Aircraft research centres keep asking us for a drilling cell they can set up in their own halls, and we'd build about 50 a year for them. It's a six-axis robot arm with a drilling head in a guarded cell, plus cameras that watch arm and workpiece and correct where the drill goes. Typical work is 8 mm holes through aluminium stacks up to 15 mm thick. The stack has to be pressed together with at least 450 N while it's drilled, and the chips cleared.

The arm carries 170 kg including the head, with the centre of mass up to 200 mm ahead of the tool mount. That mount must be ISO 9409-1-160-6-M10, because the labs will hang their own tools on it. I need 2.7 m from the arm's centre to the drilled face, for work 1.0 to 1.4 m above the floor. The three big joints should do 90°/s, and the arm should turn half a turn either way. It must come back to a point within ±0.2 mm before the cameras help. If power goes, nothing may sag; if control is lost, the big joints must still stop before anything tears. No loose cables round those joints, please, and the wiring must be replaceable with the arm still bolted down.

Everything on the floor has to fit a 3.6 × 3.6 m bay and stay under 3.5 t. The halls have ordinary slabs that take resin anchors, no new foundations. They run at 10 to 35 °C and offer 400 V three-phase, 12 kW and 6 bar air. The control cabinet stands outside the bay. We supply see-through guards for two sides, at least 1.9 m high, and someone may lean on them with 500 N at 1.4 m. The lab closes the other sides.

**Design reasoning**

**What the brief loads**

- Payload: 170 kg × 9.81 = 1,668 N, 200 mm ahead of the tool flange.
- A2, the shoulder, is worst with the arm stretched level: about 10,900 N m with the arm's own mass, an estimate until castings are weighed.
- The same pose tilts the A1 bearing with over 12,800 N m, also an estimate: A2's 10,900 plus 0.42 m × the weight beyond A2, at least 10,900 / 2.384 m.

**Decisions**

1. **An arm on a plate, not a gantry.** A gantry inside a 3.6 m bay can't drill work that stands outside it. An arm can. The axes are 420 mm out to A2, a 1,030 mm link, 890 mm to the wrist centre, 264 mm to the flange and 495 mm to the nose of the drilling head. Stretched, that is 3.1 m.

2. **The floor plate replaces a foundation.** It is 1,800 mm square and 50 mm thick, 1,270 kg of S235. Frame, arm and payload bring it to about 2,770 kg: 2,770 × 9.81 × 0.9 m = 24,500 N m against tipping, under twice the static moment. Anchors must take the dynamic part. A 75 mm plate would add 636 kg and break the 3.5 t limit.

3. **Two motors on each big joint.** One 18 N m motor through A2's 241:1 gives 4,330 N m, short of the 6,000 N m that the joint's reducer is rated for. Two pinions on one centre gear give enough and leave the middle hollow. Bought cycloidal reducers of 105:1 carry the joints on their own bearings: 20,000 N m of tilting moment on A1, 11,000 on A2 and A3. A trunnion in a 200 × 250 ball bearing also carries the link's other side.

4. **A hydraulic counterbalance on A2.** The reducer's 6,000 N m can't hold 10,900. A reducer of nearly twice the rating would widen the shoulder, so a cylinder between carousel and link helps instead. With the link level, 166 bar × 1,445 mm² × 242 mm = 5,800 N m. Two nitrogen accumulators store the oil's pressure. If the charge is lost, a pressure switch stops the arm and A2's brakes hold 2 × 30 × 241 = 14,500 N m, 1.3 times the load. Brakes of 26 N m would hold 12,500 N m, only 1.15 times.

5. **Wrist motors behind the elbow.** Three motors weigh 32 kg. At the wrist they would sit 1.2 m further out and add about 380 N m to A2 and A3, and the wrist would grow. Three concentric shafts drive the wrist instead, with mitre gears and toothed belts in the fork. The price is more parts and more places for backlash.

6. **Iron up to the elbow, aluminium beyond.** Base, carousel and link arm are ductile iron; forearm and wrist housings are A356, since their mass acts at the longest levers. All are sand-cast. At 50 a year patterns are worthwhile, and cores give the hollow shapes that the harness needs. Welded boxes would need many plates and the same machining.

7. **Cables through the joints.** An outside hose pack would hang loose round the big joints. The bundle is 60 mm across in A1's 69 mm tube, and 45 mm in the 50 mm tubes of A2 and A3. Short lengths lie open beside the shoulder and the elbow. The tool's lines run outside along the forearm, from a spring reel that pays out 2,200 mm; the wrist can take 1,950.

8. **Stops that crush.** A1 turns ±185°, so a fixed stop would block it. A trailing lever lets the carousel's lug pass and meets a damper at ±187.5°. The damper absorbs 150 kN × 32 mm = 4,800 J, against an estimated 4,600 J with the motors off. It works once and is then replaced. A3 has crush dampers too; A2 has polyurethane buffers.

9. **The head drills as the arm feeds.** A foot on two guided air cylinders presses the stack with 2 × (491 mm² × 0.6 MPa + 50 N from a spring inside) = 689 N and gives way by 70 mm. The drill tip starts 50 mm behind the nose, so it ends 20 mm beyond it. An air jet blows chips out of a window in the nose. The bought spindle reaches 12,000 rpm; an HSS drill of 8 mm at 100 m/min needs 4,000.

10. **Five camera nodes on the posts.** Each holds two cameras 390 mm apart. At 2 m a pair's depth error is about 2,000 / 390 = 5 times its sideways error, so nodes must look from different sides. They find reflective balls on a collar behind the tool, on the plate's corners and on the floor.

11. **Glass between slotted posts.** Panes of 6 mm toughened glass sit in rubber channels in 80 mm aluminium posts, whose slots also hold the nodes and their cables.

**Torque and speed at the joints**

| Axis | Needs | Has |
|---|---|---|
| A2 | about 10,900 N m | 6,000 + 5,800 |
| A3 | payload 1,668 × 1.354 m = 2,260 N m, plus the forearm and wrist | 5,700 |
| A4, A5 | payload 1,668 × 0.464 m = 774 N m, plus the wrist's own | 1,150 and 1,100 |
| A1 at 90°/s | 15 × 289 = 4,330 rpm | 4,500 |
| A2, A3 at 90°/s | 15 × 241 = 3,610 rpm | 4,500 |

**Making**

- Castings: walls of about 10 to 12 mm on carousel, link arm and forearm; machined seats under joint screws. Both seats of the A5 axis are cut in one set-up, so that they line up.
- Gears: 42CrMo4, hobbed, hardened and ground.
- Drive shafts and cable tubes: ground shafting and tube, sawn to length; the shafts also get keyseats and ground leads.
- Floor plate and frame: plasma-cut and drilled in a jig.
- Posts and node housings: extruded. Camera spines and post feet: laser-cut.
- Bought: motors, reducers, bearings, belts, mitre gears, cylinder, accumulators, spindle, air cylinders, reel, cameras and glass.

**Assembly and service**

1. Shrink the pinions onto the motors.
2. Hang up the carousel, fit the A1 drive and base from below, then bolt them to frame and plate.
3. Pin the counterbalance to the link, lower both into the carousel, then fit the A2 drive and trunnion.
4. Bolt on the forearm and its drive.
5. Slide in the wrist with its shafts; fit gears, rear plate and motors from behind.
6. Draw in the harness and close the boxes.
7. Mount flange, adapter and drilling head; then posts, glass, nodes and targets.

The harness has no connectors at A1 to A3, so it is changed whole. A 176 × 150 mm hand hole behind the plug box and a hatch in the link give access with the arm bolted down.

**Check against the brief**

- Payload 170 kg: torque met on estimated masses, save on A2, where the margin is too narrow to tell. The wrist reducers' tilting moments are to be checked; A4's carries 1,668 × 0.79 m = 1,320 N m plus the wrist's own. At 10 °C the gas gives about 5,600 N m, so 11,600 stands against 10,900. Weigh the arm.
- Reach 2.7 m: met, 2.95 m with the drill level at 1.4 m height and the foot pushed back.
- 90°/s and half a turn: met at each joint alone. The guards stand inside the reach, so a safety controller must limit the working space; it belongs in the cabinet, which isn't in the model yet. This is the main price of the small bay.
- Tool mount: met for screws, recess and the dowel hole, which is the standard's 10 H7. The drilling head's dowel is pressed into the adapter and comes off with it; pressed into the flange, it would stand 39 mm out, and a lab's own tool would need a clear hole for it.
- ±0.2 mm: to be tested, as is the camera correction. Work 2.7 m straight ahead is in view of only three nodes, all over 4 m away, where the depth error is 4,300 / 390 = 11 times the sideways one. Work out what that leaves, and re-aim or move nodes if it is too much. The work needs reflective targets too, which the lab must fit.
- No sagging: met on estimated masses; all six axes have brakes that hold without current, A3's 14,500 N m like A2's, and A4's and A5's 10 × 182 = 1,820 N m. When the air fails, the springs in the pressure foot's slides keep it out with 100 N against its weight of 51 N; without them it would sink back.
- Stopping without control: missed on all three big joints. A1's damper has only 4% in hand, on an estimate, once the safety board has cut the torque; before that, the drive's peak of 12,000 N m over 0.1 rad of crush would add 1,200 J. It must absorb over 5,800 J in the same crush, and lever, lug and base must bear the greater force. On A2 the payload alone brings ½ × 170 kg × (2.384 m × 1.57 rad/s)² = 1,190 J, too much for the buffers. On A3 the payload's ½ × 170 kg × (1.354 m × 1.57 rad/s)² = 384 J and the drive's 14,000 N m × 0.058 rad = 812 J exceed the damper's 70 kN × 14 mm = 980 J. Both joints need crush dampers sized for all that moves at the motors' full 4,500 rpm, with the drive still pushing, and the parts behind them and the anchors must bear the jolt. A4 and A6 have software limits only.
- Cables: met through all three joints, with the short open lengths named above. Changing the harness with the arm bolted down is to be tried on the first arm.
- Bay: met, 3.26 × 3.26 m on the floor. Mass: met on an estimate, about 3.0 t of 3.5.
- Ordinary slab: four resin anchors hold the floor plate; their load in an emergency stop, and what the slab can bear, must be worked out before their pull-out is tested on site.
- 400 V: met. 12 kW: to be tested. The axis motors add up to 41 kW and the spindle to 6, so the controller must cap what they draw together at 10 kW; the chiller, brakes and cameras take about 1. Lifting the stretched arm with A2 and A3 at 90°/s takes over (5,100 + 2,260) N m × 1.57 rad/s = 11.6 kW, so the cap would slow them there; the buyer must say whether that will do.
- 8 mm through 15 mm: met, 17.6 mm at full diameter. Clamping: met, 689 N before friction against 450, which needs only 3.6 bar of the hall's 6. Chip clearing: to be tested.
- Guards: height met, 2,125 mm, with 170 mm open below; ISO 13857 counts a slot over 180 mm as a way in. Width met: the wide pane closes only 2.0 m of its side, so a second one of 0.96 m runs on to a post in the corner, where the two sides meet. With the posts that closes 3.2 m of each. The 500 N push gives about 22 MPa if the whole pane shares it; the local stress is higher and is to be tested, as are the posts' feet and anchors: a push beside a post brings 500 N × 1.4 m = 700 N m on one foot.
- 10 to 35 °C: open for the counterbalance until the arm is weighed, since its 10 °C case passes by only 6%; the rest is to be tested.

**Dampers still to be drawn**

The model that follows doesn't have the stronger dampers that A1, A2 and A3 need, nor the parts to bear them. They hold up its release, for safety.

design.py (build123d, millimetres) builds the pieces and their assembly, and ends with product, the parts list, where each made piece names the folder of its shop programs. Part 1 of 5:

FILE: design.py
import math
from bisect import bisect
from collections import namedtuple
from contextlib import contextmanager
from functools import partial
from itertools import accumulate

from build123d import *


# ---------------------------------------------------------------- axes
PLATE, PLATE_T = 1800, 50
FRAME, FRAME_R, FRAME_T, FRAME_BORE = 1190, 380, 25, 700
FOOT_Z = PLATE_T + FRAME_T  # the arm's mounting face
SHOULDER_X, SHOULDER_Z = 420, 855  # A2
LINK = 1030  # A2 to A3
ELBOW_DROP = 60  # A3 lies below the forearm's axis
FOREARM = 890  # A3 to the wrist centre
HAND = 264  # wrist centre to the tool flange
ELBOW_Z = SHOULDER_Z + LINK
WRIST_X, WRIST_Z = SHOULDER_X + FOREARM, ELBOW_Z + ELBOW_DROP

# ---------------------------------------------------------------- fits and fasteners
LEAD, SHAFT_LEAD = 0.8, (0.5, 2)  # lead-in chamfer; depth and length of the taper ground on each end of a drive shaft
PRESS, PIN_PRESS, CUP_PRESS = 0.04, 0.03, 0.02  # interference of ground hubs; of dowels, and of hubs on 20 mm shafts; of needle cups (N6) and cable tubes
SHRINK = 0.015  # interference of the wrist's three gears; at 150 C their bores open by 0.03 to 0.07, and they slide on
BEARING_PRESS, KEY_PRESS, PIN_SLIP = 0.01, 0.02, 0.03  # a ring's and a key's interference; play of a pin in a reamed hole
SLIP, CASE_SLIP = 0.06, 0.25  # play of pilots and of parts that run, and of the pilots of cases
PILOT, SPOT = 6, 2  # depth of the recess that centres a reducer's output, and of a screw's machined seat in a cast face
MASTER = (6, 8)  # a reamed hole each side of every joint: the mastering gauge's two pins enter them at the axis's zero
PITCH = {3: 0.5, 4: 0.7, 5: 0.8, 6: 1, 8: 1.25, 10: 1.5, 12: 1.75, 16: 2, 20: 2.5}
TAP_DRILL = {3: 2.5, 4: 3.3, 5: 4.2, 6: 5, 8: 6.8, 10: 8.5, 12: 10.2, 16: 14, 20: 17.5}
CLEAR = {3: 3.4, 4: 4.5, 5: 5.5, 6: 6.6, 8: 9, 10: 11, 12: 13.5, 16: 17.5, 20: 22}
HEAD = {3: (5.5, 2.5), 4: (7, 3), 5: (8.5, 4), 6: (10, 5), 8: (13, 6), 10: (16, 8), 12: (18, 10), 16: (24, 14), 20: (30, 17)}  # ISO 4762: head, key
Key = namedtuple("Key", "w h length sunk")
BIG_KEY, SMALL_KEY, MOTOR_KEY = Key(10, 6, 25, 3), Key(6, 4, 16, 2), Key(8, 7, 45, 4)  # parallel keys, DIN 6885
Bolts = namedtuple("Bolts", "m pcd count start each step", defaults=(1, 0))  # or count groups of each, step degrees apart
Dowels = namedtuple("Dowels", "d length r angles")


def circle_of(bolts):
    return [polar(bolts.pcd / 2, bolts.start + 360 * k / bolts.count + bolts.step * (n - (bolts.each - 1) / 2)) for k in range(bolts.count) for n in range(bolts.each)]


def places_of(dowels):
    return [polar(dowels.r, angle) for angle in dowels.angles]


def from_behind(points):
    return [(x, -y) for x, y in points]


def polar(r, angle):
    return r * math.cos(math.radians(angle)), r * math.sin(math.radians(angle))


def corners(x, y):
    return [(x, y), (-x, y), (-x, -y), (x, -y)]


# ---------------------------------------------------------------- bought drives; z runs from the output face toward the input
# Output screws and dowels are placed as seen on the output face. By friction alone (0.15, least preload) the output joints carry
# 34000 N m on A1, 18500 on A2 and A3, 3500 on A4 and A5 and 2000 on A6; the dowels clock them and take an emergency stop.
Reducer = namedtuple("Reducer", "ratio output body length flange flange_from flange_to case_bolts output_bolts dowels bore input_d input_bore input_from foot")
SWING_RV = Reducer(105, 320, 380, 125, 440, 45, 70, Bolts(12, 412, 24, 7.5), Bolts(16, 280, 18, 10), Dowels(16, 32, 140, (0, 180)), 75, 125, 90, 85, 70)
MAIN_RV = Reducer(105, 260, 320, 125, 380, 45, 70, Bolts(12, 352, 18, 10), Bolts(20, 176, 3, 90, 3, 23), Dowels(16, 32, 88, (30, 150)), 55, 100, 70, 85, 70)
ROLL_RV = Reducer(101, 160, 200, 80, 240, 64, 80, Bolts(10, 221, 12, 15), Bolts(12, 130, 12, 0), Dowels(8, 20, 65, (15, 195)), 38, 70, 45, 56, 22)
BEND_RV = ROLL_RV._replace(bore=0, input_bore=0)
BEND_CASE_SCREWS = BEND_RV.case_bolts._replace(count=1, start=0, each=10, step=30)  # the belt passes over the other two holes
FLANGE_RV = Reducer(57, 130, 160, 75, 198, 20, 34, Bolts(8, 181, 12, 15), Bolts(10, 74, 10, 0), Dowels(8, 20, 56, (90, 270)), 0, 46, 20, 44, 22)
Motor = namedtuple("Motor", "side length corner pilot bolts shaft shaft_length way")  # way: the hole that its pinion goes in by
MAIN_MOTOR = Motor(140, 275, 20, 130, Bolts(10, 165, 4, 45), 28, 58, 110)  # flange IEC 60072 FF165
WRIST_MOTOR = Motor(120, 235, 22, 110, Bolts(8, 130, 4, 45), 24, 94, 95)  # flange IEC 60072 FF130; the shaft is ordered long
MOTOR_FLANGE, MOTOR_PILOT, MOTOR_SHOULDER = 14, 4, 4  # the shaft's shoulder stands this far out of the flange

# ---------------------------------------------------------------- gearing
Gear = namedtuple("Gear", "module teeth width bore key press pullers", defaults=(PRESS, None))
BACKLASH = 0.2
MAIN_PINION = Gear(3, 24, 34, MAIN_MOTOR.shaft, MOTOR_KEY)
SWING_GEAR, CENTRE_GEAR = Gear(3, 66, 30, SWING_RV.input_bore, BIG_KEY), Gear(3, 55, 30, MAIN_RV.input_bore, BIG_KEY)
WRIST_PINION = Gear(2.5, 30, 20, WRIST_MOTOR.shaft, MOTOR_KEY)
PULLER_THREADS = Bolts(8, 90, 2, 90)
ROLL_GEAR, BEND_GEAR, FLANGE_GEAR = (Gear(2.5, 54, width, bore, SMALL_KEY, SHRINK, PULLER_THREADS) for width, bore in ((28, 45), (18, 35), (18, 20)))
Mitre = namedtuple("Mitre", "module teeth face back hub")
BIG_MITRE, SMALL_MITRE = Mitre(3, 30, 17, 70, 56), Mitre(2.5, 20, 10, 55, 36)
BELT_PITCH, BELT_W, PULLEY_TEETH, PULLEY_W = 8, 20, 24, 24
BELT_SPAN, BELT_TEETH = 244, 87
PULLEY_R, BELT_LAND, BELT_BACK, BELT_TOOTH = PULLEY_TEETH * BELT_PITCH / (2 * math.pi), 0.7, 1.9, (2.4, 1.2, 3.3)
PULLEY_FLANGE, WASHER_T = 66, 5  # the outer flange is a washer that comes off, so that the belt slides on
IDLER_D, IDLER_STUD = 74, 10  # it runs on the belt's back, and so is larger than the pulleys
TENSION_X, TENSION_T, TENSION_SCREWS, TENSION_TRAVEL = -152, 10, [(10, -48), (-10, -48)], 6  # the travel takes up 5 mm of belt
TENSION_END, SLOT_WASHER = -64, (6.4, 17, 3)  # the end that the draw screw enters; DIN 7349
DRAW_SCREWS = {"A5": (130, 80), "A6": (88, 35)}  # how far below the belt's middle the head of each M5 draw screw sits, and its length
SWING_MOTORS = [(0, 135), (0, -135)]
SHOULDER_MOTORS, ELBOW_MOTORS = [(114, 32.5), (-114, 32.5)], [(111, 41.5), (-111, 41.5)]  # side by side, below the axis
WRIST_MOTOR_R = 105
WRIST_MOTORS = {"A4": (120, 30), "A5": (240, -60), "A6": (0, 0)}  # place round the forearm, and how far its plugs lean from upright
GEAR_Z, MOTOR_Z, WALL = 130, 185, 20  # above a main reducer's output face; the wall that the motors stand on
Bearing = namedtuple("Bearing", "bore outer width")
B6004, B6804, B6007, B6807 = Bearing(20, 42, 12), Bearing(20, 32, 7), Bearing(35, 62, 14), Bearing(35, 47, 7)
B6814, B6818, BEND_BEARING, TRUNNION_BEARING = Bearing(70, 90, 10), Bearing(90, 115, 13), Bearing(100, 125, 13), Bearing(200, 250, 24)
NEEDLES, EYE_BEARING = Bearing(20, 26, 16), Bearing(25, 47, 30)
ROLL_SEAL, ELBOW_SEAL = Bearing(45, 62, 8), Bearing(70, 90, 7)
Hollow = namedtuple("Hollow", "rv shaft_bore tube_bore bearing seal")  # a main axis's input shaft and the cable tube inside it
SWING_HOLLOW, MAIN_HOLLOW = Hollow(SWING_RV, 78, 69, B6818, Bearing(75, 95, 7)), Hollow(MAIN_RV, 58, 50, B6814, Bearing(55, 72, 8))
INPUT_SEAT, TUBE_STOP, TUBE_BUSH = 10, 4, (1.5, 8, 4)  # depth of the input bearing's seat; the tube's shoulder in the reducer; wall, spigot and head of the bush in its mouth
SWING_PLUGS, SHOULDER_PLUGS, ELBOW_PLUGS = [(120, 0), (-150, 0)], [(0, -110), (0, 150)], [(0, -78), (0, 78)]  # each gear chamber's inlet and outlet


def seat_of(bearing):
    return bearing.outer - BEARING_PRESS


def bearing_steps(bearing, depth=None, sliding=False):
    """A blind seat, and the relief that keeps its floor off the inner ring. A sliding seat (H7) goes over a bearing that is already on its shaft."""
    return [(bearing.outer + BEARING_PRESS if sliding else seat_of(bearing), depth or bearing.width), (bearing.outer - 5, (depth or bearing.width) + 1)]


# ---------------------------------------------------------------- base; heights from the floor
BASE, BASE_R, BASE_FLANGE_Z, BASE_TOP = 960, 275, 110, 365
BASE_RELIEF, BASE_RELIEF_W = 8, 330  # the flange stands on its four corners
BASE_CONE = [(432, BASE_FLANGE_Z - 1), (372, 205), (345, BASE_TOP)]
BASE_HOLLOW = [(404, 96), (358, 203), (333, 335)]
BASE_MOUTH, BASE_DECK = 296, (184, 206)
SWING_FACE_Z, BASE_BOSS_R, BASE_BOSS_Z, BASE_BORE = 205, 178, 178, 90
SIDE_BOLTS = corners(200, 425) + corners(425, 200)
CORNER_BOLTS, BASE_DOWELS = corners(365, 365), [(300, -405), (-300, 405)]
BASE_SPOT, BASE_SPOT_Z, DOWEL = 44, 104, (20, 50)
DOWEL_LEAD, DIAMOND = (1, 3), (19.95, 3)  # the second dowel's head and its two lands, which let the pitches differ by 0.25
BASE_DRAINS = corners(200, 165) + corners(262, 60)
FORK_SLOT_Y, FORK_SLOT, FORK_SLOT_Z, FORK_WALL = 265, (120, 68), 152, 13
TOWER_X, TOWER_W = -480, 280
STOP_X, STOP_Z = (-585, -410), (305, 410)
LEVER_X, LEVER_Z, LEVER = -552, 372, (230, 36, 25)  # trailing stop: pivot, underside, length x width x thickness
LEVER_SWING, LEVER_STRIKE = 26.6, 176  # it meets a damper at this angle, with A1 at 187.5, and this far from its pivot, in line with the carousel's lug
SWING_DAMPER, STOP_EAR = (48, 45, 10, 16), 34  # stops the loaded arm and its drive from full speed; the thickness of the ear behind it
Box3 = namedtuple("Box3", "w h depth z")
PLUG_BOX, RESOLVER_BOX, BOX_WALL = Box3(250, 170, 90, 205), Box3(250, 96, 60, 360), 5
RESOLVER_HUMP, HUMP_H = (56, 36, 8, -63, -22), 22  # on that box's lid: width, height, corner and place
HAND_HOLE, DECK_NOTCH, GLAND_T = (176, 150, 20), (-330, 140), 5  # behind the plug box and its split gland plate; the hand's way on under the deck
HARNESS_PORT, HOSE_PORT, RESOLVER_PORT = (80, 226), (22, 148), (36, 338)  # diameter and height
HARNESS_Z, BASE_CLAMP_X, BASE_EARTH = 115, -290, (104, -20)  # the harness under the deck, its clamp, and the earth screw in the plug box

# ---------------------------------------------------------------- carousel; heights from the floor
CAROUSEL_Z, CAROUSEL_FLOOR, CAROUSEL_BORE, CAROUSEL_WALL = 370, 396, 470, 11
SKIRT_R, BOWL_R, BOWL_TOP = 335, 304, 785
CAROUSEL_BOLTS, CAROUSEL_DOWEL = Bolts(12, 508, 24, 7.5), Dowels(16, 32, 254, (0,))
SLEEVE, SLEEVE_SPOT = (13, 28, 16), 30  # under each of these screws: it keeps the pressure on the gear case under 160 MPa, and gives the screw length to stretch
HULL = [(-645, -100, 100, 680, 815, 3.5, 750), (-555, -112, 112, 655, 818, (4, 3.5), 745), (-430, -160, 160, 605, 800, (5, 3.5), 720),
        (-280, -200, 200, 575, 795, (6, 3.5), 700), (-130, -242, 236, 530, 815, (6, 3.5), 690), (0, -288, 256, 490, 880, (6, 3.5), 700),
        (130, -318, 232, 462, 970, (6, 3.5), 730), (280, -326, 206, 480, 1045, (6, 3.5), 790), (420, -324, 204, 560, 1066, (6, 4), 830),
        (545, -316, 200, 650, 1020, (6, 4), 840)]
VALLEY_Y, VALLEY_Z = (-225, 130), 630
VALLEY_NEAR = [(60, -225), (-60, -208), (-200, -165), (-360, -122), (-475, -92)]
VALLEY_FAR = [(-475, 92), (-360, 122), (-200, 165), (-40, 196), (70, 178), (175, 130)]
NEAR_CHEEK_R, NEAR_CHEEK_Y, TRUNNION_SEAT_Y = 225, -338, -256
FAR_CHEEK_R, FAR_CHEEK_Y = 245, 215
COVER_D, COVER_BOLTS = 376, Bolts(6, 304, 3, 90)
PETAL_R, PETAL_RIB, PETAL_DEPTH, RIB_ANGLES = 166, 36, 14, (30, 150, 270)
PETAL_CORNERS, PETAL_BEVEL = (60, 14), 9  # radius at the middle and at both tips
TRUNNION_FLANGE, TRUNNION_BOLTS, TRUNNION_PILOT = (266, 16), Bolts(12, 240, 12, 15), TRUNNION_BEARING.bore + 1  # the bearing centres it before it is clamped
GEAR_CASE_R, GEAR_CASE_BOLTS = 226, Bolts(10, 424, 8, 22.5)
SWING_CASE_R, SWING_CASE_FLANGE = 228, (272, 20)
PIVOT_X, PIVOT_Z, PIN = -555, 750, 25  # the counterbalance's rear pin
Clevis = namedtuple("Clevis", "seat inside outside")  # from the middle: the far ear's machined boss, and both ears' cast faces
PIVOT_CLEVIS, ROD_CLEVIS, EAR_RECESS = Clevis(32, 35, 80), Clevis(24, 27, 55), 84
PIN_JOURNAL, PIN_SHOULDER, PIN_BOSS, PIN_SPOT = 36, (31, 3), 33, 38  # a pin's thick end floats in the near ear, and its shoulder draws the bearing against the far one
SWING_LUG = (392, 24, 22, 32)  # reach, width at the tip, slope of the flanks, height
CHEEK_LUGS = [(SHOULDER_X - 15, -280, 1092), (SHOULDER_X - 15, 185, 1108), (PIVOT_X, -66, 826), (PIVOT_X, 66, 826)]
EYE_THREADS = {16: 30, 12: 24}  # depths that let a DIN 580 eye seat on its collar
CAROUSEL_PORT = (120, 545, 76)  # x, z and diameter of the harness's way through the far wall
CAROUSEL_DRAINS = [(-400, 40), (-400, -40), (400, 60), (400, -150)]

# ---------------------------------------------------------------- link arm; from A2
LINK_HUB_R, LINK_HUB_Y, LINK_WALL = 212, (-220, 120), 10
NECK = [(0, -212, 112, -200, 200, 5, 0), (150, -214, 104, -190, 190, 5, 0), (300, -219, 28, -166, 166, 5, 0), (440, -282, -72, -142, 142, 5, 0),
        (560, -326, -140, -128, 128, 5, 0), (700, -352, -186, -126, 126, 5, 0), (860, -361, -233, -148, 148, 5, 0),
        (LINK - 20, -364, -234, -184, 184, 5, 0), (LINK + 188, -360, -234, -188, 188, 5, 0)]
ELBOW_RING_R, ELBOW_RING_Y = 198, (-262, -225)
POCKET_R, POCKET_RIB, POCKET_CORNERS, DUCT = 161, 14, (60, 6), (58, 48, -312)  # the cable duct under the lower rib: width outside and inside, its back
HUB_WALL, HUB_BORE, LINK_EARTH = 30, 60, (-52, 0)  # behind a reducer's output face; the earth screw beside A2
CRANK, CRANK_ANGLE, CRANK_R = 255, 182, 42  # lugs for the counterbalance's rod, which stays clear of the hub with A2's buffers pressed
STOP_BLOCK, SHOULDER_BUFFER_X, SHOULDER_BUFFER_Y = ((165, 240), (-115, -5), (158, 222)), 220, (-88, -32)
BACK_STOP_R, BACK_STOP_ANGLE, BACK_STOP_Y, BACK_STOP_AT = 237, -163, (-145, -95), -53.5  # two buffers behind the hub, and where A2 stands when they meet
LINK_PAD, LINK_PAD_Y, LINK_PAD_HOLES = (705, 190, 36), -359, [(-75, 705), (-30, 705), (30, 705), (75, 705)]
BUFFER = (34, 30, 8, 14)  # diameter, height, stud thread, stud length
ELBOW_STOP_R, ELBOW_STOP_Y, ELBOW_STOP_ARC = 240, -167, (-20, 47)
ELBOW_LUG, ELBOW_LUG_Y = (30, 144, 52), (-156, -188, -245)  # width at the tip and at the root, and height; where its tip, its flare and its root lie
LUG_WALL = [(-170, 660), (-228, 740), (-244, 790), (-256, 865)]  # inner face of the thick wall that it stands on
LINK_HATCH, HATCH_HOLE, HATCH_T, HATCH_SCREWS = (100, 170, 30), (68, 134, 24), 3, corners(42, 50)  # a hand hole to the harness in the link's back
HATCH_AT = Plane((-137, -268, 700), x_dir=(0, *polar(1, 13)), z_dir=(-1, 0, 0))

# ---------------------------------------------------------------- forearm; from the point of its axis above A3
FOREARM_BODY = [(-184, -138, 168, -166, 166, 2.8, 0), (0, -140, 170, -168, 168, 2.7, 0), (190, -141, 170, -168, 168, 2.5, 0),
                (270, -152, 172, -171, 171, 2.25, 0), (345, -178, 178, -178, 178, 2, 0)]
FOREARM_WALL, FOREARM_BACK, FOREARM_FRONT = 12, -184, 410
MOTOR_FACE_X = FOREARM_BACK - WALL
FRONT_RING = (186, 335, 272)  # radius, start, bore
ELBOW_HUB_R, ELBOW_HUB_Y = 205, (-220, -135)
MOTOR_PAD, MOTOR_PAD_Y, MOTOR_PAD_Z, MOTOR_PAD_RIM = (360, 260, 50), 180, -ELBOW_DROP - 30, 24
MOTOR_PLATE_BOLTS = [(x, z) for x in (-120, -60, 60, 120) for z in (-88, 148)]
PLATE_DOWEL, MOTOR_PLATE_DOWELS = (8, 20), [(-90, 148), (90, -88)]
ELBOW_CHAMBER, ELBOW_CHAMBER_Y, PAD_LID = (92, 46), (128, 138), 16  # closed round the A3 gear and its pinions: their radii, its floor
WRIST_CHAMBER, WRIST_CHAMBER_X, CHAMBER_WALL = (76, 44), (-102, -90), 7.5  # closed round the wrist's gears and their pinions
WRIST_PLATE, WRIST_PLATE_Y, WRIST_PLATE_BOLTS = (298, 328, 112), 17, Bolts(8, 250, 3, 60, 2, 56)
WRIST_PLATE_DOWELS, WRIST_PLUGS = [polar(125, a) for a in (60, 300)], [polar(64, a) for a in (60, 300)]
ELBOW_CLAMPS, CLAMP_REACH = [(-140, -64), (140, -64)], 52  # on the motor plate, for the wrist motors' and the tool's lines
REEL, REEL_PLACE, REEL_BOSS = (280, 130), (325, 192, -215), 28  # the dress pack's reel on the far side: diameter and width, the middle of its back
REEL_SCREWS, REEL_FOOT, REEL_INLET, REEL_OUTLET = [(-110, -195), (-110, -255), (20, -255)], 8, (-63, -205, 60), (170, 3, 65)  # from that middle, y downward
LIFT_PADS, LIFT_PAD = (-150, 305), (46, 70, 200)
FRONT_SEAM, ARC_HOLES = (376, 2), (10, 18, 26)  # the step round the front ring; angles of the threads in the elbow arc
DRESS_RIB, DRESS_RIB_AT, DRESS_HOLES = (124, 26, 22), Plane((268, -94, 158), x_dir=(7, 5, 4), z_dir=(-1, -5, 8)), (-44, -26, 14, 32)  # a slanted pad with four threads
ROLL_BOLTS = Bolts(10, 318, 8, 22.5)
FLANGE_GEAR_X, BEND_GEAR_X, ROLL_GEAR_X = -180, -157, -135

# ---------------------------------------------------------------- wrist; from its centre
FORK_BACK = -335
ROLL_FACE_X, ROLL_BACK = FORK_BACK + PILOT, FOREARM_FRONT - FOREARM
ROLL_SKIN = [(181, ROLL_BACK), (181, -436), (173, -430), (170, -430), (170, -398), (164, -391), (148, -388), (148, -378), (158, -372), (158, FORK_BACK - 3)]
FORK_RING_R, NOSE = 154, [(134, -302), (116, -262), (80, -215), (44, -181), (0, -174)]
FORK_WEB = [(-326, -146, 146, -146, 146, 2, 0), (-290, -112, 164, -146, 146, 2.1, 0), (-240, -12, 174, -129, 129, 2.6, 0),
            (-190, 84, 178, -124, 124, 3.5, 0), (-120, 128, 180, -136, 136, 4.5, 0)]
NEAR_ARM_R, NEAR_ARM_Y, NEAR_FLOOR_Y = 86, (-172, -122), -145
DOME_R, DOME_Y, FAR_ARM_Y, FAR_FLOOR_Y = 166, (90, 138), (142, 186), 160
ARM_RIM, COVER_H, COVER_WALL = 18, 30, 5
GUIDE_Y, CONDUIT_D = 177, 29  # under the far arm, the ring that keeps the tool's conduit out of the fork; that conduit
NOSE_SEAT_X = -188  # the A6 shaft's front bearing
BEND_FACE_Y = FAR_FLOOR_Y - BEND_RV.flange_from
BARREL_R, BARREL_END, SWING_BOSS = 120, 226, (80, -118)
BARREL_PLUG = (154, 30, 4)  # the A6 reducer's grease inlet on the near side: its place, and its boss's diameter and height
FLANGE_FACE_X, HAND_PLUG_Y = 236, -82  # the A6 mitre gears' inlet and outlet lie in the boss
CARTRIDGE, CARTRIDGE_FLANGE, CARTRIDGE_BOLTS = (100, 88), (130, 8), Bolts(6, 116, 4, 45)
CARTRIDGE_SEAT, GREASE_HOLES = 36, [(0, 36), (0, -36)]
PULLEY_Z, CROSS_SHAFT, MITRE_SHIM = 20, (-118, 43.5), 2  # from a cartridge's seat
CARTRIDGE_X = SMALL_MITRE.back + MITRE_SHIM + CARTRIDGE[1]
BEND_BUFFER = (-220, 77, 30)  # x, z, slope
TOOL_FLANGE, TOOL_PILOT, TOOL_BOLTS, TOOL_DOWEL = 200, 100, Bolts(10, 160, 6, 30), 10  # ISO 9409-1-160-6-M10

# ---------------------------------------------------------------- drilling head; from the tool flange, z along the drill, y up
ADAPTER_D, ADAPTER_T, HEAD_PILOT = 232, 27, (110, 5)
COLLAR_AF, COLLAR_BORE, COLLAR_Z, COLLAR_BOLTS = 276, 250, -56, Bolts(4, 218, 4, 45)
COLLAR_CONE = [(131, COLLAR_Z), (146, -24)]  # clears the fork at both ends of A5
HEAD_W, BACK_T, BED_Y, BED_T, BED_END = 230, 25, -125, 20, 290
HEAD_BOLTS, HEAD_TUBE = Bolts(8, 208, 6, 30), (184, 160)  # outside the tube, so that the head comes off whole
SPINDLE_D, SPINDLE_FLANGE, SPINDLE_BOLTS = 150, (184, 12), Bolts(6, 168, 6, 30)
SADDLE_R, SADDLE_T, SADDLE_Z = 100, 16, 156
GUSSET_T, GUSSET_TOP = 10, 10
SLIDE_X, SLIDE, SLIDE_BAR, STROKE = 112, (48, 48, 190), (20, 32), 70
FOOT_PLATE_Z, FOOT_PLATE_T, NOSE_END, NOSE_D = 445, 20, 495, 52
DRILL_TIP, DRILL, DRILL_OUT = 445, (8, 79), 50
CHIP_WINDOW, NOSE_VENT_Z, JET_D = (24, 18, 4.5), 12, 1.2  # under the nose bush; the air jet in its far side blows the chips out of it

# ---------------------------------------------------------------- fence, nodes and targets
POST, POST_R, POST_H = 80, 8, 2182
SLOT = (8.2, 4.5, 20, 12.2)  # slot 8: mouth, lip, width behind the lips, depth
POST_FOOT, POST_FOOT_T, ANCHOR = 140, 8, 54
FENCE, PANEL_FROM, PANEL_TO = 1665, -1455, 645  # the two panels mirror each other
FREE_POST, CORNER_POST = (-1495, 1465), (-FENCE, FENCE)  # the corner post carries no node
PANEL_T, PANEL_Z, PANEL_H, PANEL_GRIP, PANEL_BLOCK = 6, 170, 1955, 10.5, 3
NODE_R, NODE_FLAT, NODE_TAIL, NODE_PIVOT, NODE_L, NODE_WALL = 48, 36, 20, 62, 496, 3
NODE_Z, NODE_CAP_T, BASELINE = 1545, 8, 390
NODE_FACE, FILTER_D, LAMP_D = (60, 470, 3), 48, 66
NODE_PORTS, NODE_SOCKETS, NODE_SOCKET = [(0, 41), (0, -41)], (215, 285), (16, 52)
NODE_BOARD, NODE_BOARD_X, SPINE, SPINE_X = (72, 495, 1.6), 20, (60, 495, 4), -20
SPINE_SCREWS, LEDGE, STANDOFFS, KEY_WAY = corners(24, 110), (6, 18), corners(14, 140), 8  # the spine's ledges: thickness and inner edge; holes for its screws
LENS, LENS_HOOD, HOOD_MOUTH = (14, 48), (18, 12), 25  # diameter and height of the lens on the spine, and of the flared hood that shuts the flash out of it
BRACKET, BRACKET_T, BRACKET_W, BRACKET_HOLE = 40, 5, 32, 26
TILE, TILE_T, TILE_AT, FLOOR_TILES = 80, 8, 828, [(-1535, -1410), (-620, 1540)]
TILE_BALLS, BALL_D, TILE_SCREW = [(-26, -24), (-22, 26), (2, 12), (26, -8)], 10, (0, -8)
RESOLVER_BOARD, RESOLVER_BOARD_HOLES = (204, 76, 1.6), corners(92, 32) + corners(34, 32)
RESOLVER_SOCKETS, NODE_INLET, CAMERA_LEAD = [(-94.5, -22), *((21 * k - 78, -22) for k in range(9))], (0, -230), 48
POST_PORTS, CAMERA_SCREWS = corners(26, 26), [(10, 10), (-10, -10)]

# ---------------------------------------------------------------- counterbalance; from its rear pin, x along the rod
CYLINDER, ROD_D, CYLINDER_HEAD, EYE_R = (80, 56), 36, (436, 490, 84), 36
MANIFOLD, ACCUMULATOR, ACCUMULATOR_AT = (55, 150, 70), (80, 290), (45, 50)
MANIFOLD_SCREWS, O_RING, O_RING_SEAT, BONDED_T = corners(17, 20), (10, 2), 1.5, 1.5  # the ring is squeezed by a quarter
STRAP_X, STRAP_W, STRAP_T, SWITCH_L = 160, 20, 0.8, 62  # the band that ties the accumulators' free ends to the barrel; the pressure switch


# ================================================================ helpers
def facing(way, x=0, y=0, z=0):
    """A work plane at a point, looking along "+X", "-Y" and so on."""
    normal = [(way[1] == axis) * (1 if way[0] == "+" else -1) for axis in "XYZ"]
    return Plane((x, y, z), x_dir=(0, 1, 0) if way[1] == "X" else (1, 0, 0), z_dir=normal)


def turned(profile, plane=Plane.XY):
    """A profile of (radius, height) revolved about the plane's normal. A list of three points in it is an arc, a longer one a spline."""
    with BuildPart() as part:
        with BuildSketch(Plane.XZ):
            with BuildLine():
                runs = [p if isinstance(p, list) else [p] for p in profile]
                for run, following in zip(runs, runs[1:] + runs[:1]):
                    if len(run) == 3:
                        ThreePointArc(*run)
                    elif len(run) > 3:
                        Spline(*run)
                    if math.dist(run[-1], following[0]) > 1e-6:
                        Line(run[-1], following[0])
            make_face()
        revolve(axis=Axis.Z)
    return part.part.moved(plane.location)


def rod(d, z0, z1, plane=Plane.XY, bore=0):
    return turned([(bore / 2, z0), (d / 2, z0), (d / 2, z1), (bore / 2, z1)], plane)


def block(xs, ys, zs, r=0):
    with BuildPart() as part:
        with Locations(tuple(sum(v) / 2 for v in (xs, ys, zs))):
            Box(*(abs(v[1] - v[0]) for v in (xs, ys, zs)))
        if r:
            fillet(part.edges(), r)
    return part.part


def slab(sketch, z0, z1, plane=Plane.XY):
    with BuildPart() as part:
        with BuildSketch(plane.offset(z0)):
            add(sketch)
        extrude(amount=z1 - z0, dir=plane.z_dir)
    return part.part


def cut(*shapes):
    for shape in shapes:
        add(shape, mode=Mode.SUBTRACT)


def unite(*shapes):
    for shape in shapes:
        add(shape)


def seat(steps, plane, lead=LEAD):
    """A stepped bore into the plane, as (diameter, depth) pairs, with a lead-in at its mouth."""
    r, profile, top = steps[0][0] / 2, [], -lead
    for d, depth in steps:
        profile += [(d / 2, top), (d / 2, -depth)]
        top = -depth
    return turned([(0, 0.01), (r + lead + 0.01, 0.01), *profile, (0, top)], plane)


Drilled = namedtuple("Drilled", "at along d depth tap tap_depth ream sink pitch", defaults=(0, 0, 0, 0, 0))


def plain(plane, points, d, depth, **more):
    return [Drilled(plane.from_local_coords(p), -plane.z_dir, d, depth, **more) for p in points]


def tapped(plane, points, m, depth, through=False):
    return plain(plane, points, TAP_DRILL[m], depth + 3 * PITCH[m], tap=m, tap_depth=depth + 2 * PITCH[m] * through)


def reamed(plane, points, d, depth):
    return plain(plane, points, round(d) - (0.5 if d > 13 else 0.2), depth, ream=d)


def dowel_holes(rv, plane):
    """In the link that a reducer's output is screwed to; the plane is the reducer's."""
    return reamed(plane, from_behind(places_of(rv.dowels)), rv.dowels.d + PIN_SLIP, rv.dowels.length / 2 + 2)


def master_hole(plane):
    return reamed(plane, [(0, 0)], *MASTER)


def spot_d(bolts):
    return HEAD[bolts.m][0] + 4


def cut_spots(bolts, plane):
    cut(*(rod(spot_d(bolts), -SPOT, 1, at(plane, x, y)) for x, y in circle_of(bolts)))


def drill(holes):
    """Cuts drilled holes with their points, threads at the major diameter, and countersinks."""
    tools = []
    for h in holes:
        r, wide = (h.ream or h.d) / 2, (h.tap or h.ream or h.d) / 2
        mouth = [(h.sink / 2, -0.01), (h.sink / 2, 0), (wide, h.sink / 2 - wide)] if h.sink else [(wide, -0.01)]
        thread = [(wide, h.tap_depth), (r, h.tap_depth)] if h.tap else []
        tools.append(turned([(0, -0.01), *mouth, *thread, (r, h.depth), *[(h.d / 2, h.depth)] * bool(h.ream), (0, h.depth + 0.3 * h.d)], Plane(h.at, z_dir=h.along)))
    add(tools, mode=Mode.SUBTRACT)


def threads(holes):
    return [{"male": False, "d": h.tap, "pitch": h.pitch or PITCH[h.tap], "from": tuple(h.at), "to": tuple(h.at + h.along * h.tap_depth)} for h in holes if h.tap]


def section(x, y0, y1, z0, z1, n, mid):
    """The outline across X at x: y0 to y1 wide at height mid, z0 to z1 high. n: 2 an ellipse, 6 nearly square; (above, below)."""
    y, half, edges = (y0 + y1) / 2, (y1 - y0) / 2, []
    for high, power in zip((z1 - mid, z0 - mid), n):
        turns = [k * math.pi / 400 for k in range(401)]
        rise = [abs(math.sin(t)) ** (2 / power) if 0 < k < 400 else 0 for k, t in enumerate(turns)]
        fine = [Vector(x, y + half * math.copysign(abs(math.cos(t)) ** (2 / power), math.cos(t)), mid + high * r) for t, r in zip(turns, rise)]
        run = [0, *accumulate((b - a).length for a, b in zip(fine, fine[1:]))]
        spots = [(bisect(run, s := run[-1] * k / 12) - 1, s) for k in range(1, 12)]
        points = [fine[0], *(fine[i] + (fine[i + 1] - fine[i]) * ((s - run[i]) / (run[i + 1] - run[i])) for i, s in spots), fine[-1]]
        ways = [Vector(0, 0, way * high).normalized() * (run[-1] / 12) for way in (1, -1)]
        edges.append(Edge.make_spline(points, ways, parameters=list(range(13)), scale=False))
    return Wire(edges)


def barrel_end(row, depth):
    """Rows that close an end like a barrel about Y."""
    x, y0, y1, z0, z1, n, mid = row
    return [(x + depth * (1 - math.sqrt(1 - f * f)), y0, y1, mid + (z0 - mid) * f, mid + (z1 - mid) * f, n, mid)
            for f in (0.12, 0.2, 0.3, 0.4, 0.5, 0.6, 0.7, 0.8, 0.87, 0.93, 0.97, 0.99, 1)]


def even(rows):
    """Rows at even steps, on curves that pass through the given ones and never overshoot them."""
    flat = [(*r[:5], *(r[5] if isinstance(r[5], tuple) else (r[5], r[5])), r[6]) for r in rows]
    steps = [math.hypot(b[0] - a[0], max(abs(v - u) for u, v in zip(a[1:5], b[1:5]))) for a, b in zip(flat, flat[1:])]
    rates = [[(v - u) / h for u, v in zip(a, b)] for a, b, h in zip(flat, flat[1:], steps)]
    slopes = [rates[0], *([2 * p * q / (p + q) if p * q > 0 else 0 for p, q in zip(a, b)] for a, b in zip(rates, rates[1:])), rates[-1]]
    out, count = [], min(max(round(sum(steps) / 40), 12), 36)
    for i in range(count):
        s, k = i * sum(steps) / (count - 1), 0
        while k < len(steps) - 1 and s > steps[k]:
            s, k = s - steps[k], k + 1
        t, h = s / steps[k], steps[k]
        r = [(1 + 2 * t) * (1 - t) ** 2 * a + t * (1 - t) ** 2 * h * p + t * t * (3 - 2 * t) * b + t * t * (t - 1) * h * q
             for a, b, p, q in zip(flat[k], flat[k + 1], slopes[k], slopes[k + 1])]
        out.append((*r[:5], (r[5], r[6]), r[7]))
    return out


def lofted(rows, wall=0, start=0, end=0, at=Plane.XY):
    """A smooth solid along X through rows (x, y0, y1, z0, z1, n, mid). With wall: the room inside. start, end: radius of a barrel end."""
    if wall:
        def slope(k, i):
            a, b = rows[max(k - 1, 0)], rows[min(k + 1, len(rows) - 1)]
            return (b[i] - a[i]) / (b[0] - a[0])
        rows = [(r[0], *(r[i] + wall * math.hypot(1, slope(k, i)) * (1 if i % 2 else -1) for i in range(1, 5)), *r[5:]) for k, r in enumerate(rows)]
    if start:
        rows = barrel_end(rows[0], start) + rows[1:]
    if end:
        rows = rows[:-1] + barrel_end(rows[-1], -end)[::-1]
    return Solid.make_loft([at * section(*r) for r in even(rows)])


def two_circles(span, r0, r1):
    """The outline round a circle r0 at x = -span and a circle r1 at the origin."""
    angle = 90 + math.degrees(math.asin((r1 - r0) / span))
    (x0, y0), (x1, y1) = polar(r0, angle), polar(r1, angle)
    with BuildSketch() as sketch:
        with BuildLine():
            Line((x0 - span, y0), (x1, y1))
            ThreePointArc((x1, y1), (r1, 0), (x1, -y1))
            Line((x1, -y1), (x0 - span, -y0))
            ThreePointArc((x0 - span, -y0), (-span - r0, 0), (x0 - span, y0))
        make_face()
    return sketch.sketch


def wrapped(circles):
    """The outline stretched round circles (x, y, r), which are listed counter-clockwise."""
    normals = [math.degrees(math.atan2(b[1] - a[1], b[0] - a[0]) - math.acos((a[2] - b[2]) / math.dist(a[:2], b[:2]))) for a, b in zip(circles, circles[1:] + circles[:1])]
    with BuildSketch() as sketch:
        with BuildLine():
            arcs = [[Vector(x, y) + Vector(*polar(r, first + f * ((last - first) % 360))) for f in (0, 0.5, 1)] for (x, y, r), first, last in zip(circles, normals[-1:] + normals, normals)]
            for arc, following in zip(arcs, arcs[1:] + arcs[:1]):
                ThreePointArc(*arc)
                Line(arc[-1], following[0])
        make_face()
    return sketch.sketch


def rounded_box(w, h, r, x=0, y=0):
    with BuildSketch() as sketch:
        with Locations((x, y)):
            RectangleRounded(w, h, r)
    return sketch.sketch


def polygon(points, r=0):
    with BuildSketch() as sketch:
        clockwise = sum(a[0] * b[1] - a[1] * b[0] for a, b in zip(points, points[1:] + points[:1])) < 0
        Polygon(*(points[::-1] if clockwise else points), align=None)
        if r:
            fillet(sketch.vertices(), r)
    return sketch.sketch


def three_petals(r, rib, radii):
    with BuildSketch() as sketch:
        Circle(r)
        for angle in RIB_ANGLES:
            Rectangle(2 * r, rib, rotation=angle, align=(Align.MIN, Align.CENTER), mode=Mode.SUBTRACT)
        fillet(sketch.vertices().sort_by_distance((0, 0, 0))[3:], radii[1])
        fillet(sketch.vertices().sort_by_distance((0, 0, 0))[:3], radii[0])
    return sketch.sketch


def cored(casting):
    """A casting's skin less its room."""
    skin, room = casting
    add(skin)
    cut(room)


# ================================================================ castings
# Each *_casting() gives the skin and the room inside it.
DAMPER_SEAT = LEVER[1] / 2 + SWING_DAMPER[1]


def beside_lever(along, out, side):
    """A place in the plan, from the pivot of the lever as it meets the damper on that side."""
    x, y = polar(1, LEVER_SWING)
    return LEVER_X + along * x - out * y, side * (along * y + out * x)


def swing_damper_plane(side):
    (x, y), (u, v) = (beside_lever(LEVER_STRIKE, out, side) for out in (DAMPER_SEAT, 0))
    return Plane((x, y, LEVER_Z + LEVER[2] / 2), z_dir=(u - x, v - y, 0))


def base_casting():
    (x0, x1), (z0, z1), half = STOP_X, STOP_Z, TOWER_W / 2
    ear, pocket = DAMPER_SEAT + STOP_EAR, (LEVER_STRIKE - SWING_DAMPER[0] / 2 - 5, LEVER_STRIKE + SWING_DAMPER[0] / 2 + 5)
    slot_w, slot_h = FORK_SLOT
    with BuildPart() as tunnels:  # fork-lift tunnels, which break out of the cone at its corners
        for side in (1, -1):
            add(slab(rounded_box(slot_w + 2 * FORK_WALL, slot_h + 2 * FORK_WALL + 6, 12, side * FORK_SLOT_Y, FORK_SLOT_Z - 3), -500, 500, facing("+X")))
        add(turned([(0, 90), (490, 90), (430, 220), (0, 220)]), mode=Mode.INTERSECT)
    with BuildPart() as rib:
        for z, reach, w in ((BASE_FLANGE_Z - 2, 452, 330), (200, 408, 240), (345, 380, 130)):
            with BuildSketch(Plane.XY.offset(z)):
                with Locations((reach - 90, 0)):
                    RectangleRounded(180, w, 22)
        loft()
    with BuildPart() as skin:
        add(slab(rounded_box(BASE, BASE, BASE_R), FOOT_Z, BASE_FLANGE_Z))
        fillet(skin.edges().group_by(Axis.Z)[-1], 6)
        for turn in (0, 90):
            cut(block((-BASE, BASE), (-BASE_RELIEF_W / 2, BASE_RELIEF_W / 2), (0, FOOT_Z + BASE_RELIEF)).rotate(Axis.Z, turn))
        unite(turned([(0, BASE_CONE[0][1]), BASE_CONE, (0, BASE_TOP)]), tunnels.part, rib.part)
        add(slab(rounded_box(220, TOWER_W - 8, 10, TOWER_X + 112), BASE_FLANGE_Z - 12, z0 + 20))
        add(block((x0, x1), (-half, half), (z0, z1), 6))
        for side in (1, -1):
            add(slab(polygon([beside_lever(*p, side) for p in ((100, 50), (pocket[1], 50), (pocket[1], ear), (100, ear))], 5), z0 + 8, z1 - 2))
    with BuildPart() as room:
        add(slab(polygon([(LEVER_X - 24, -12), (LEVER_X - 24, 12), *(beside_lever(*p) for p in ((160, 50, 1), (215, 25, 1), (215, 25, -1), (160, 50, -1)))], 11), LEVER_Z, z1 + 1))
        (deck0, deck1), rim = BASE_DECK, BASE_HOLLOW[-1][1]
        add(turned([(0, 30), (BASE_HOLLOW[0][0], 30), BASE_HOLLOW, (BASE_MOUTH, rim + 14), (BASE_MOUTH, BASE_TOP + 40), (0, BASE_TOP + 40)]))
        add(block((TOWER_X + 16, -300), (-half + 18, half - 18), (BASE_FLANGE_Z + 2, z0 + 6), 8))
        add(block((x0 + 16, x1 - 14), (-half + 20, half - 20), (z0 + 13, LEVER_Z - 18), 8))
        add(block((TOWER_X + 18, x1 - 16), (-half + 30, half - 30), (z0 - 20, z0 + 30)))
        for side in (1, -1):  # a pocket for each damper, over a thicker floor
            cut(block((TOWER_X - 10, x1), (side * 55, side * half), (LEVER_Z - 33, LEVER_Z - 10)))
            add(slab(polygon([beside_lever(u, v, side) for u, v in ((pocket[0], -2), (pocket[1] + 30, -2), (pocket[1] + 30, DAMPER_SEAT), (pocket[0], DAMPER_SEAT))], 4), LEVER_Z - 17, z1 + 2))
        cut(turned([(BASE_BORE / 2, BASE_BOSS_Z), (BASE_BOSS_R, BASE_BOSS_Z), (BASE_BOSS_R + 30, deck0), (385, deck0), (385, deck1), (BASE_BOSS_R + 10, deck1),
                    (BASE_BOSS_R, SWING_FACE_Z + PILOT), (BASE_BORE / 2, SWING_FACE_Z + PILOT)]), tunnels.part)
        for side in (1, -1):
            add(slab(rounded_box(slot_w, slot_h, 6, side * FORK_SLOT_Y, FORK_SLOT_Z), -440, 440, facing("+X")))
        add(slab(rounded_box(100, DECK_NOTCH[1], 20, DECK_NOTCH[0] - 50), deck0 - 1, deck1 + 1))
        unite(slab(rounded_box(*HAND_HOLE), -30, 40, PLUG_BOX_FACE), rod(RESOLVER_PORT[0], -30, 40, facing("-X", x0, 0, RESOLVER_PORT[1])))
    return skin.part, room.part


def box_screws(box):
    return corners(box.w / 2 - 12, box.h / 2 - 12)


PLUG_BOX_FACE, RESOLVER_BOX_FACE = facing("-X", TOWER_X + 2, 0, PLUG_BOX.z), facing("-X", STOP_X[0], 0, RESOLVER_BOX.z)


def base_holes():
    top = facing("+Z", z=BASE_FLANGE_Z)
    holes = plain(top, SIDE_BOLTS + CORNER_BOLTS, CLEAR[20], 40) + reamed(top, BASE_DOWELS, DOWEL[0] + PIN_SLIP, 42)
    holes += plain(facing("+Z", z=SWING_FACE_Z), circle_of(SWING_RV.output_bolts), CLEAR[16], 32) + dowel_holes(SWING_RV, facing("+Z", z=SWING_FACE_Z))
    holes += master_hole(facing("+Y", 0, BASE_CONE[2][0] + 2, BASE_TOP - 10))
    holes += tapped(facing("+Z", z=LEVER_Z), [(LEVER_X, 0)], 16, 18, through=True)
    holes += tapped(PLUG_BOX_FACE, box_screws(PLUG_BOX), 6, 12) + tapped(RESOLVER_BOX_FACE, box_screws(RESOLVER_BOX), 6, 12)
    holes += tapped(PLUG_BOX_FACE, [BASE_EARTH], 6, 14, through=True) + tapped(facing("+Z", z=BASE_DECK[1]), [(BASE_CLAMP_X, 0)], 8, BASE_DECK[1] - BASE_DECK[0], through=True)
    for side in (1, -1):
        holes += tapped(-swing_damper_plane(side).offset(-STOP_EAR), [(0, 0)], SWING_DAMPER[2], STOP_EAR, through=True)
    return holes


def base_drains():
    return plain(facing("+Z", z=BASE_DECK[1]), BASE_DRAINS, 6.8, 28)


def make_base():
    with BuildPart() as part:
        cored(base_casting())
        cut(seat([(SWING_RV.output + SLIP, PILOT)], facing("+Z", z=SWING_FACE_Z + PILOT)))
        cut_spots(SWING_RV.output_bolts, facing("-Z", z=BASE_BOSS_Z))
        for x, y in SIDE_BOLTS + CORNER_BOLTS:
            cut(rod(BASE_SPOT, BASE_SPOT_Z, BASE_CONE[1][1], facing("+Z", x, y)))
        drill(base_holes() + base_drains())
    return part.part


SHOULDER = facing("+Y", SHOULDER_X, 0, SHOULDER_Z)
SHOULDER_FACE_Y = LINK_HUB_Y[1] - PILOT
SHOULDER_SEAT_Y = SHOULDER_FACE_Y + MAIN_RV.flange_from


def back_stop_plane(a2=0):
    """From A2: the face that the rear buffers stand on; x points outward, y along the axis."""
    (x, z), (dx, dz) = polar(BACK_STOP_R, BACK_STOP_ANGLE - a2), polar(1, BACK_STOP_ANGLE - a2)
    return Plane((x, sum(BACK_STOP_Y) / 2, z), x_dir=(dx, 0, dz), z_dir=(-dz, 0, dx))


def pin_boss(clevis, plane):
    """A clevis's plane lies in its middle and looks toward the far ear."""
    return rod(PIN_BOSS, clevis.seat, clevis.inside + 1, plane)


def pin_hole(clevis, plane):
    return reamed(-plane.offset(-clevis.outside), [(0, 0)], PIN, 2 * clevis.outside + 4)


def cut_pin_seats(clevis, plane):
    cut(rod(PIN_JOURNAL, -clevis.outside - 1, 0, plane), rod(PIN_SPOT, clevis.outside - SPOT, clevis.outside + 1, plane))
    drill(pin_hole(clevis, plane))


PIVOT_AT = facing("+Y", PIVOT_X, 0, PIVOT_Z)

def carousel_casting():
    near, far = VALLEY_Y
    t = CAROUSEL_WALL
    near_cheek = turned([(0, near), (NEAR_CHEEK_R - 4, near), (NEAR_CHEEK_R, near - 4), [(NEAR_CHEEK_R, -300), (NEAR_CHEEK_R - 9, -326), (COVER_D / 2 + 8, NEAR_CHEEK_Y)], (0, NEAR_CHEEK_Y)], SHOULDER)
    far_cheek = turned([(0, far), (FAR_CHEEK_R - 6, far), (FAR_CHEEK_R, far + 6), (FAR_CHEEK_R, FAR_CHEEK_Y - 10), (FAR_CHEEK_R - 10, FAR_CHEEK_Y), (0, FAR_CHEEK_Y)], SHOULDER)
    stop_bar = block((480, 545), (near + 40, far - 40), (600, 646), 14)
    with BuildPart() as skin:
        add(turned([(0, CAROUSEL_Z), (SKIRT_R - 50, CAROUSEL_Z), (SKIRT_R - 46, CAROUSEL_Z + 3), (SKIRT_R, CAROUSEL_Z + 3), [(SKIRT_R, 408), (SKIRT_R - 4, 420), (SKIRT_R - 14, 428)],
                    [(SKIRT_R - 14, 428), (BOWL_R + 4, 442), (BOWL_R, 462)], [(BOWL_R, 715), (BOWL_R - 20, 765), (BOWL_R - 70, BOWL_TOP)], (0, BOWL_TOP)]))
        unite(lofted(HULL, start=62), near_cheek, far_cheek, stop_bar)
        reach, tip, slope, h = SWING_LUG
        root = tip / 2 + (reach - BOWL_R) * math.tan(math.radians(slope))
        add(slab(polygon([(BOWL_R, -root), (reach, -tip / 2), (reach, tip / 2), (BOWL_R, root)], 5), CAROUSEL_Z + 4, CAROUSEL_Z + 4 + h))
        for x, y, z in CHEEK_LUGS:  # pads for lifting eyes
            add(block((x - 24, x + 24), (y - 24, y + 24), (z - 44, z), 6))
    with BuildSketch() as valley:
        with BuildLine():
            Polyline(VALLEY_FAR[-1], (800, far), (800, near), VALLEY_NEAR[0])
            Spline(*VALLEY_NEAR)
            Line(VALLEY_NEAR[-1], VALLEY_FAR[0])
            Spline(*VALLEY_FAR)
        make_face()
    with BuildPart() as room:
        add(turned([(0, CAROUSEL_Z - 40), (CAROUSEL_BORE / 2, CAROUSEL_Z - 40), (CAROUSEL_BORE / 2, CAROUSEL_FLOOR), (BOWL_R - t - 12, CAROUSEL_FLOOR), (BOWL_R - t, CAROUSEL_FLOOR + 12),
                    [(BOWL_R - t, 715), (BOWL_R - t - 17, 757), (BOWL_R - 70, BOWL_TOP - t)], (0, BOWL_TOP - t)]))
        add(lofted([(-498, -133, 133, 630, 809, (4.4, 3.5), 734), *HULL[3:-1], (500, -319, 202, 616, 1040, (6, 4), 836)], t))
        cut(rod(2 * NEAR_CHEEK_R - 6, -400, near, SHOULDER), rod(2 * FAR_CHEEK_R - 6, far, 300, SHOULDER))
        with BuildPart(mode=Mode.PRIVATE) as opening:
            add(slab(valley.sketch, VALLEY_Z, 1150))
            cut(block((-700, -300), (-300, 300), (0, PIVOT_Z - 62)), stop_bar)
        unite(opening.part, block((PIVOT_X - 58, -450), (-PIVOT_CLEVIS.inside, PIVOT_CLEVIS.inside), (PIVOT_Z - 56, 900), 8), block((PIVOT_X + 38, -440), (-47, 47), (PIVOT_Z - 55, 900), 8))
        cut(pin_boss(PIVOT_CLEVIS, PIVOT_AT))
        cut(block((LINK_HUB_R + 6 - BACK_STOP_R, 160), (-55, 55), (BUFFER[1], BUFFER[1] + 40), 5).moved(Pos(SHOULDER_X, 0, SHOULDER_Z) * back_stop_plane(BACK_STOP_AT).location))
        add(turned([(0, NEAR_CHEEK_Y - 40), (COVER_D / 2 + 1, NEAR_CHEEK_Y - 40), (COVER_D / 2 + 1, TRUNNION_SEAT_Y - 8), (COVER_D / 2 - 7, TRUNNION_SEAT_Y), (TRUNNION_FLANGE[0] / 2 + 8, TRUNNION_SEAT_Y),
                    (TRUNNION_FLANGE[0] / 2 + 5, TRUNNION_SEAT_Y - 3), (TRUNNION_PILOT / 2, TRUNNION_SEAT_Y - 3), (TRUNNION_PILOT / 2, 0),
                    (MAIN_RV.body / 2, 0), (MAIN_RV.body / 2, SHOULDER_SEAT_Y), (MAIN_RV.flange / 2 + 1, SHOULDER_SEAT_Y),
                    (MAIN_RV.flange / 2 + 1, FAR_CHEEK_Y + 40), (0, FAR_CHEEK_Y + 40)], SHOULDER))
        x, z, d = CAROUSEL_PORT
        add(rod(2 * GEAR_CASE_R + 8, FAR_CHEEK_Y, FAR_CHEEK_Y + 41, SHOULDER))
        add(rod(d, 225, 345, facing("+Y", x, 0, z)))
        for way in ("+Y", "-Y"):
            add(rod(EAR_RECESS, PIVOT_CLEVIS.outside, 170, facing(way, PIVOT_X, 0, PIVOT_Z)))
    return skin.part, room.part


TRUNNION_SEAT = facing("-Y", SHOULDER_X, TRUNNION_SEAT_Y - 3, SHOULDER_Z)
COVER_SEAT = facing("-Y", SHOULDER_X, TRUNNION_SEAT_Y, SHOULDER_Z)


def carousel_holes():
    holes = tapped(facing("-Z", z=CAROUSEL_Z), circle_of(CAROUSEL_BOLTS), 12, CAROUSEL_FLOOR - CAROUSEL_Z, through=True)
    holes += tapped(SHOULDER.offset(SHOULDER_SEAT_Y), circle_of(MAIN_RV.case_bolts), 12, SHOULDER_SEAT_Y - VALLEY_Y[1], through=True)
    holes += tapped(SHOULDER.offset(FAR_CHEEK_Y), circle_of(GEAR_CASE_BOLTS), 10, 22)
    holes += tapped(TRUNNION_SEAT, circle_of(TRUNNION_BOLTS), 12, 34, through=True)
    holes += reamed(facing("-Z", z=CAROUSEL_Z), places_of(CAROUSEL_DOWEL), CAROUSEL_DOWEL.d - PIN_PRESS, CAROUSEL_DOWEL.length / 2)
    holes += master_hole(facing("+Y", 0, SKIRT_R, CAROUSEL_Z + 18)) + master_hole(facing("+X", SHOULDER_X + FAR_CHEEK_R, VALLEY_Y[1] + 20, SHOULDER_Z))
    return holes + [h for p in CHEEK_LUGS for h in tapped(facing("+Z", *p), [(0, 0)], 16, EYE_THREADS[16])]


def carousel_drains():
    return plain(facing("+Z", z=660), CAROUSEL_DRAINS, 11, 130) + tapped(COVER_SEAT, circle_of(COVER_BOLTS), 6, 31, through=True)


def make_carousel():
    with BuildPart() as part:
        cored(carousel_casting())
        cut_pin_seats(PIVOT_CLEVIS, PIVOT_AT)
        drill(carousel_holes() + carousel_drains())
    return part.part


UPRIGHT = Plane((0, 0, 0), x_dir=(0, 0, 1), z_dir=(-1, 0, 0))
LINK_FOOT, LINK_HEAD = facing("+Y"), facing("+Y", z=LINK)
ELBOW_FACE_Y = ELBOW_RING_Y[1] - PILOT
CRANK_AT = polar(CRANK, CRANK_ANGLE)
CRANK_PIN = facing("+Y", CRANK_AT[0], 0, CRANK_AT[1])


def link_casting():
    near, far = LINK_HUB_Y
    r, floor = LINK_HUB_R, ELBOW_FACE_Y - HUB_WALL
    with BuildPart() as skin:
        add(turned([(0, near), (r - 70, near), (r - 66, near + 3), (r - 6, near + 3), (r, near + 9), (r, far - 9), (r - 6, far - 3), (r - 58, far - 3), (r - 62, far), (0, far)], LINK_FOOT))
        add(lofted(NECK, end=188, at=UPRIGHT))
        y0, y1 = ELBOW_RING_Y
        add(turned([(0, y0 - 30), (ELBOW_RING_R - 26, y0 - 30), (ELBOW_RING_R, y0), (ELBOW_RING_R, y1 - 6), (ELBOW_RING_R - 3, y1 - 3), (154, y1 - 3), (150, y1), (0, y1)], LINK_HEAD))
        for side in (1, -1):
            add(slab(two_circles(CRANK - 150, CRANK_R, 70).moved(Pos(-150, 0)).rotate(Axis.Z, CRANK_ANGLE - 180), side * ROD_CLEVIS.inside, side * ROD_CLEVIS.outside, facing("-Y")))
        unite(pin_boss(ROD_CLEVIS, CRANK_PIN), block(*STOP_BLOCK, 9), block((-34, 22), (-46, 46), (-45, 0), 4).moved(back_stop_plane().location))
        (tip, root, high), (tip_y, flare_y, root_y) = ELBOW_LUG, ELBOW_LUG_Y
        flank = [(tip / 2, tip_y), (tip / 2, flare_y), (root / 2, root_y)]
        add(slab(polygon([*flank, *((-x, y) for x, y in flank[::-1])], 4), -high / 2, high / 2, facing("+Z", z=LINK - ELBOW_STOP_R)))  # meets the elbow's dampers
        add(slab(rounded_box(*LINK_HATCH), -30, 0, HATCH_AT))
        z, w, h = LINK_PAD
        add(slab(rounded_box(w, h, h / 2 - 1, 0, z), -LINK_PAD_Y - 24, -LINK_PAD_Y, facing("-Y")))
        add(block((-26, 26), (-290, -250), (LINK + 170, LINK + 204), 5))  # zeroing mark
    with BuildPart() as room:
        bore, shoulder = seat_of(TRUNNION_BEARING) / 2, near + TRUNNION_BEARING.width
        inner = SHOULDER_FACE_Y - HUB_WALL
        add(lofted(NECK[:-2], LINK_WALL, at=UPRIGHT))
        cut(block((-300, 300), (-300, 300), (-10, 130)), slab(polygon([*LUG_WALL, (-100, LUG_WALL[-1][1]), (-100, LUG_WALL[0][1])]), -200, 200, facing("+X")))
        add(slab(rounded_box(*HATCH_HOLE), -45, 1, HATCH_AT))
        add(turned([(0, near - 40), (bore, near - 40), (bore, shoulder), (118, shoulder), (118, near + 34), (150, near + 34), (160, near + 16), (r - 24, near + 16), (r - 11, near + 29), (r - 11, far - 29),
                    (r - 24, far - 16), (160, far - 16), (140, inner), (HUB_BORE / 2, inner), (HUB_BORE / 2, far + 40), (0, far + 40)], LINK_FOOT))
        wide, way, back = DUCT
        with BuildPart(mode=Mode.PRIVATE) as pocket:
            add(slab(three_petals(POCKET_R, POCKET_RIB, POCKET_CORNERS), -floor, 430, facing("-Y", z=LINK)))
            cut(slab(rounded_box(wide, 260, wide / 2 - 1, 0, -100), -floor - 1, -back + 8, facing("-Y", z=LINK)), rod(wide + 10, -floor - 1, -back + 6, facing("-Y", z=LINK)))
        unite(pocket.part, slab(rounded_box(way, 244, way / 2 - 1, 0, -97), -floor + 1, -back, facing("-Y", z=LINK)), rod(way + 6, back + 4, y1 + 40, LINK_HEAD))
        add(slab(polygon([(floor - 5, LINK - 50), (floor + 22, LINK - 15), (floor - 5, LINK - 15)]), 2 - way / 2, way / 2 - 2, facing("+X")))  # eases the cables' bend
    return skin.part, room.part


LINK_SPOTS = (facing("-Y", y=SHOULDER_FACE_Y - HUB_WALL), facing("-Y", y=ELBOW_FACE_Y - HUB_WALL, z=LINK))


def link_holes():
    holes = []
    for face in (LINK_FOOT.offset(SHOULDER_FACE_Y), LINK_HEAD.offset(ELBOW_FACE_Y)):
        holes += plain(face, from_behind(circle_of(MAIN_RV.output_bolts)), CLEAR[20], HUB_WALL + 2) + dowel_holes(MAIN_RV, face)
    holes += tapped(LINK_FOOT.offset(SHOULDER_FACE_Y), [LINK_EARTH], 6, HUB_WALL, through=True)
    holes += master_hole(facing("+X", LINK_HUB_R, LINK_HUB_Y[1] - 18)) + master_hole(facing("+Z", 0, -270, LINK + 204))
    holes += tapped(HATCH_AT, HATCH_SCREWS, 5, 11)
    holes += tapped(back_stop_plane(), [(0, y - sum(BACK_STOP_Y) / 2) for y in BACK_STOP_Y], 8, 18)
    return holes + tapped(facing("-Z", z=STOP_BLOCK[2][0]), [(SHOULDER_BUFFER_X, -y) for y in SHOULDER_BUFFER_Y], 8, 18)


def link_pad_holes():
    return plain(facing("-Y", y=LINK_PAD_Y), LINK_PAD_HOLES, 6.8, 45) + plain(facing("+Y", y=-178), [(x, -z) for x, z in LINK_PAD_HOLES], 6.8, 40)
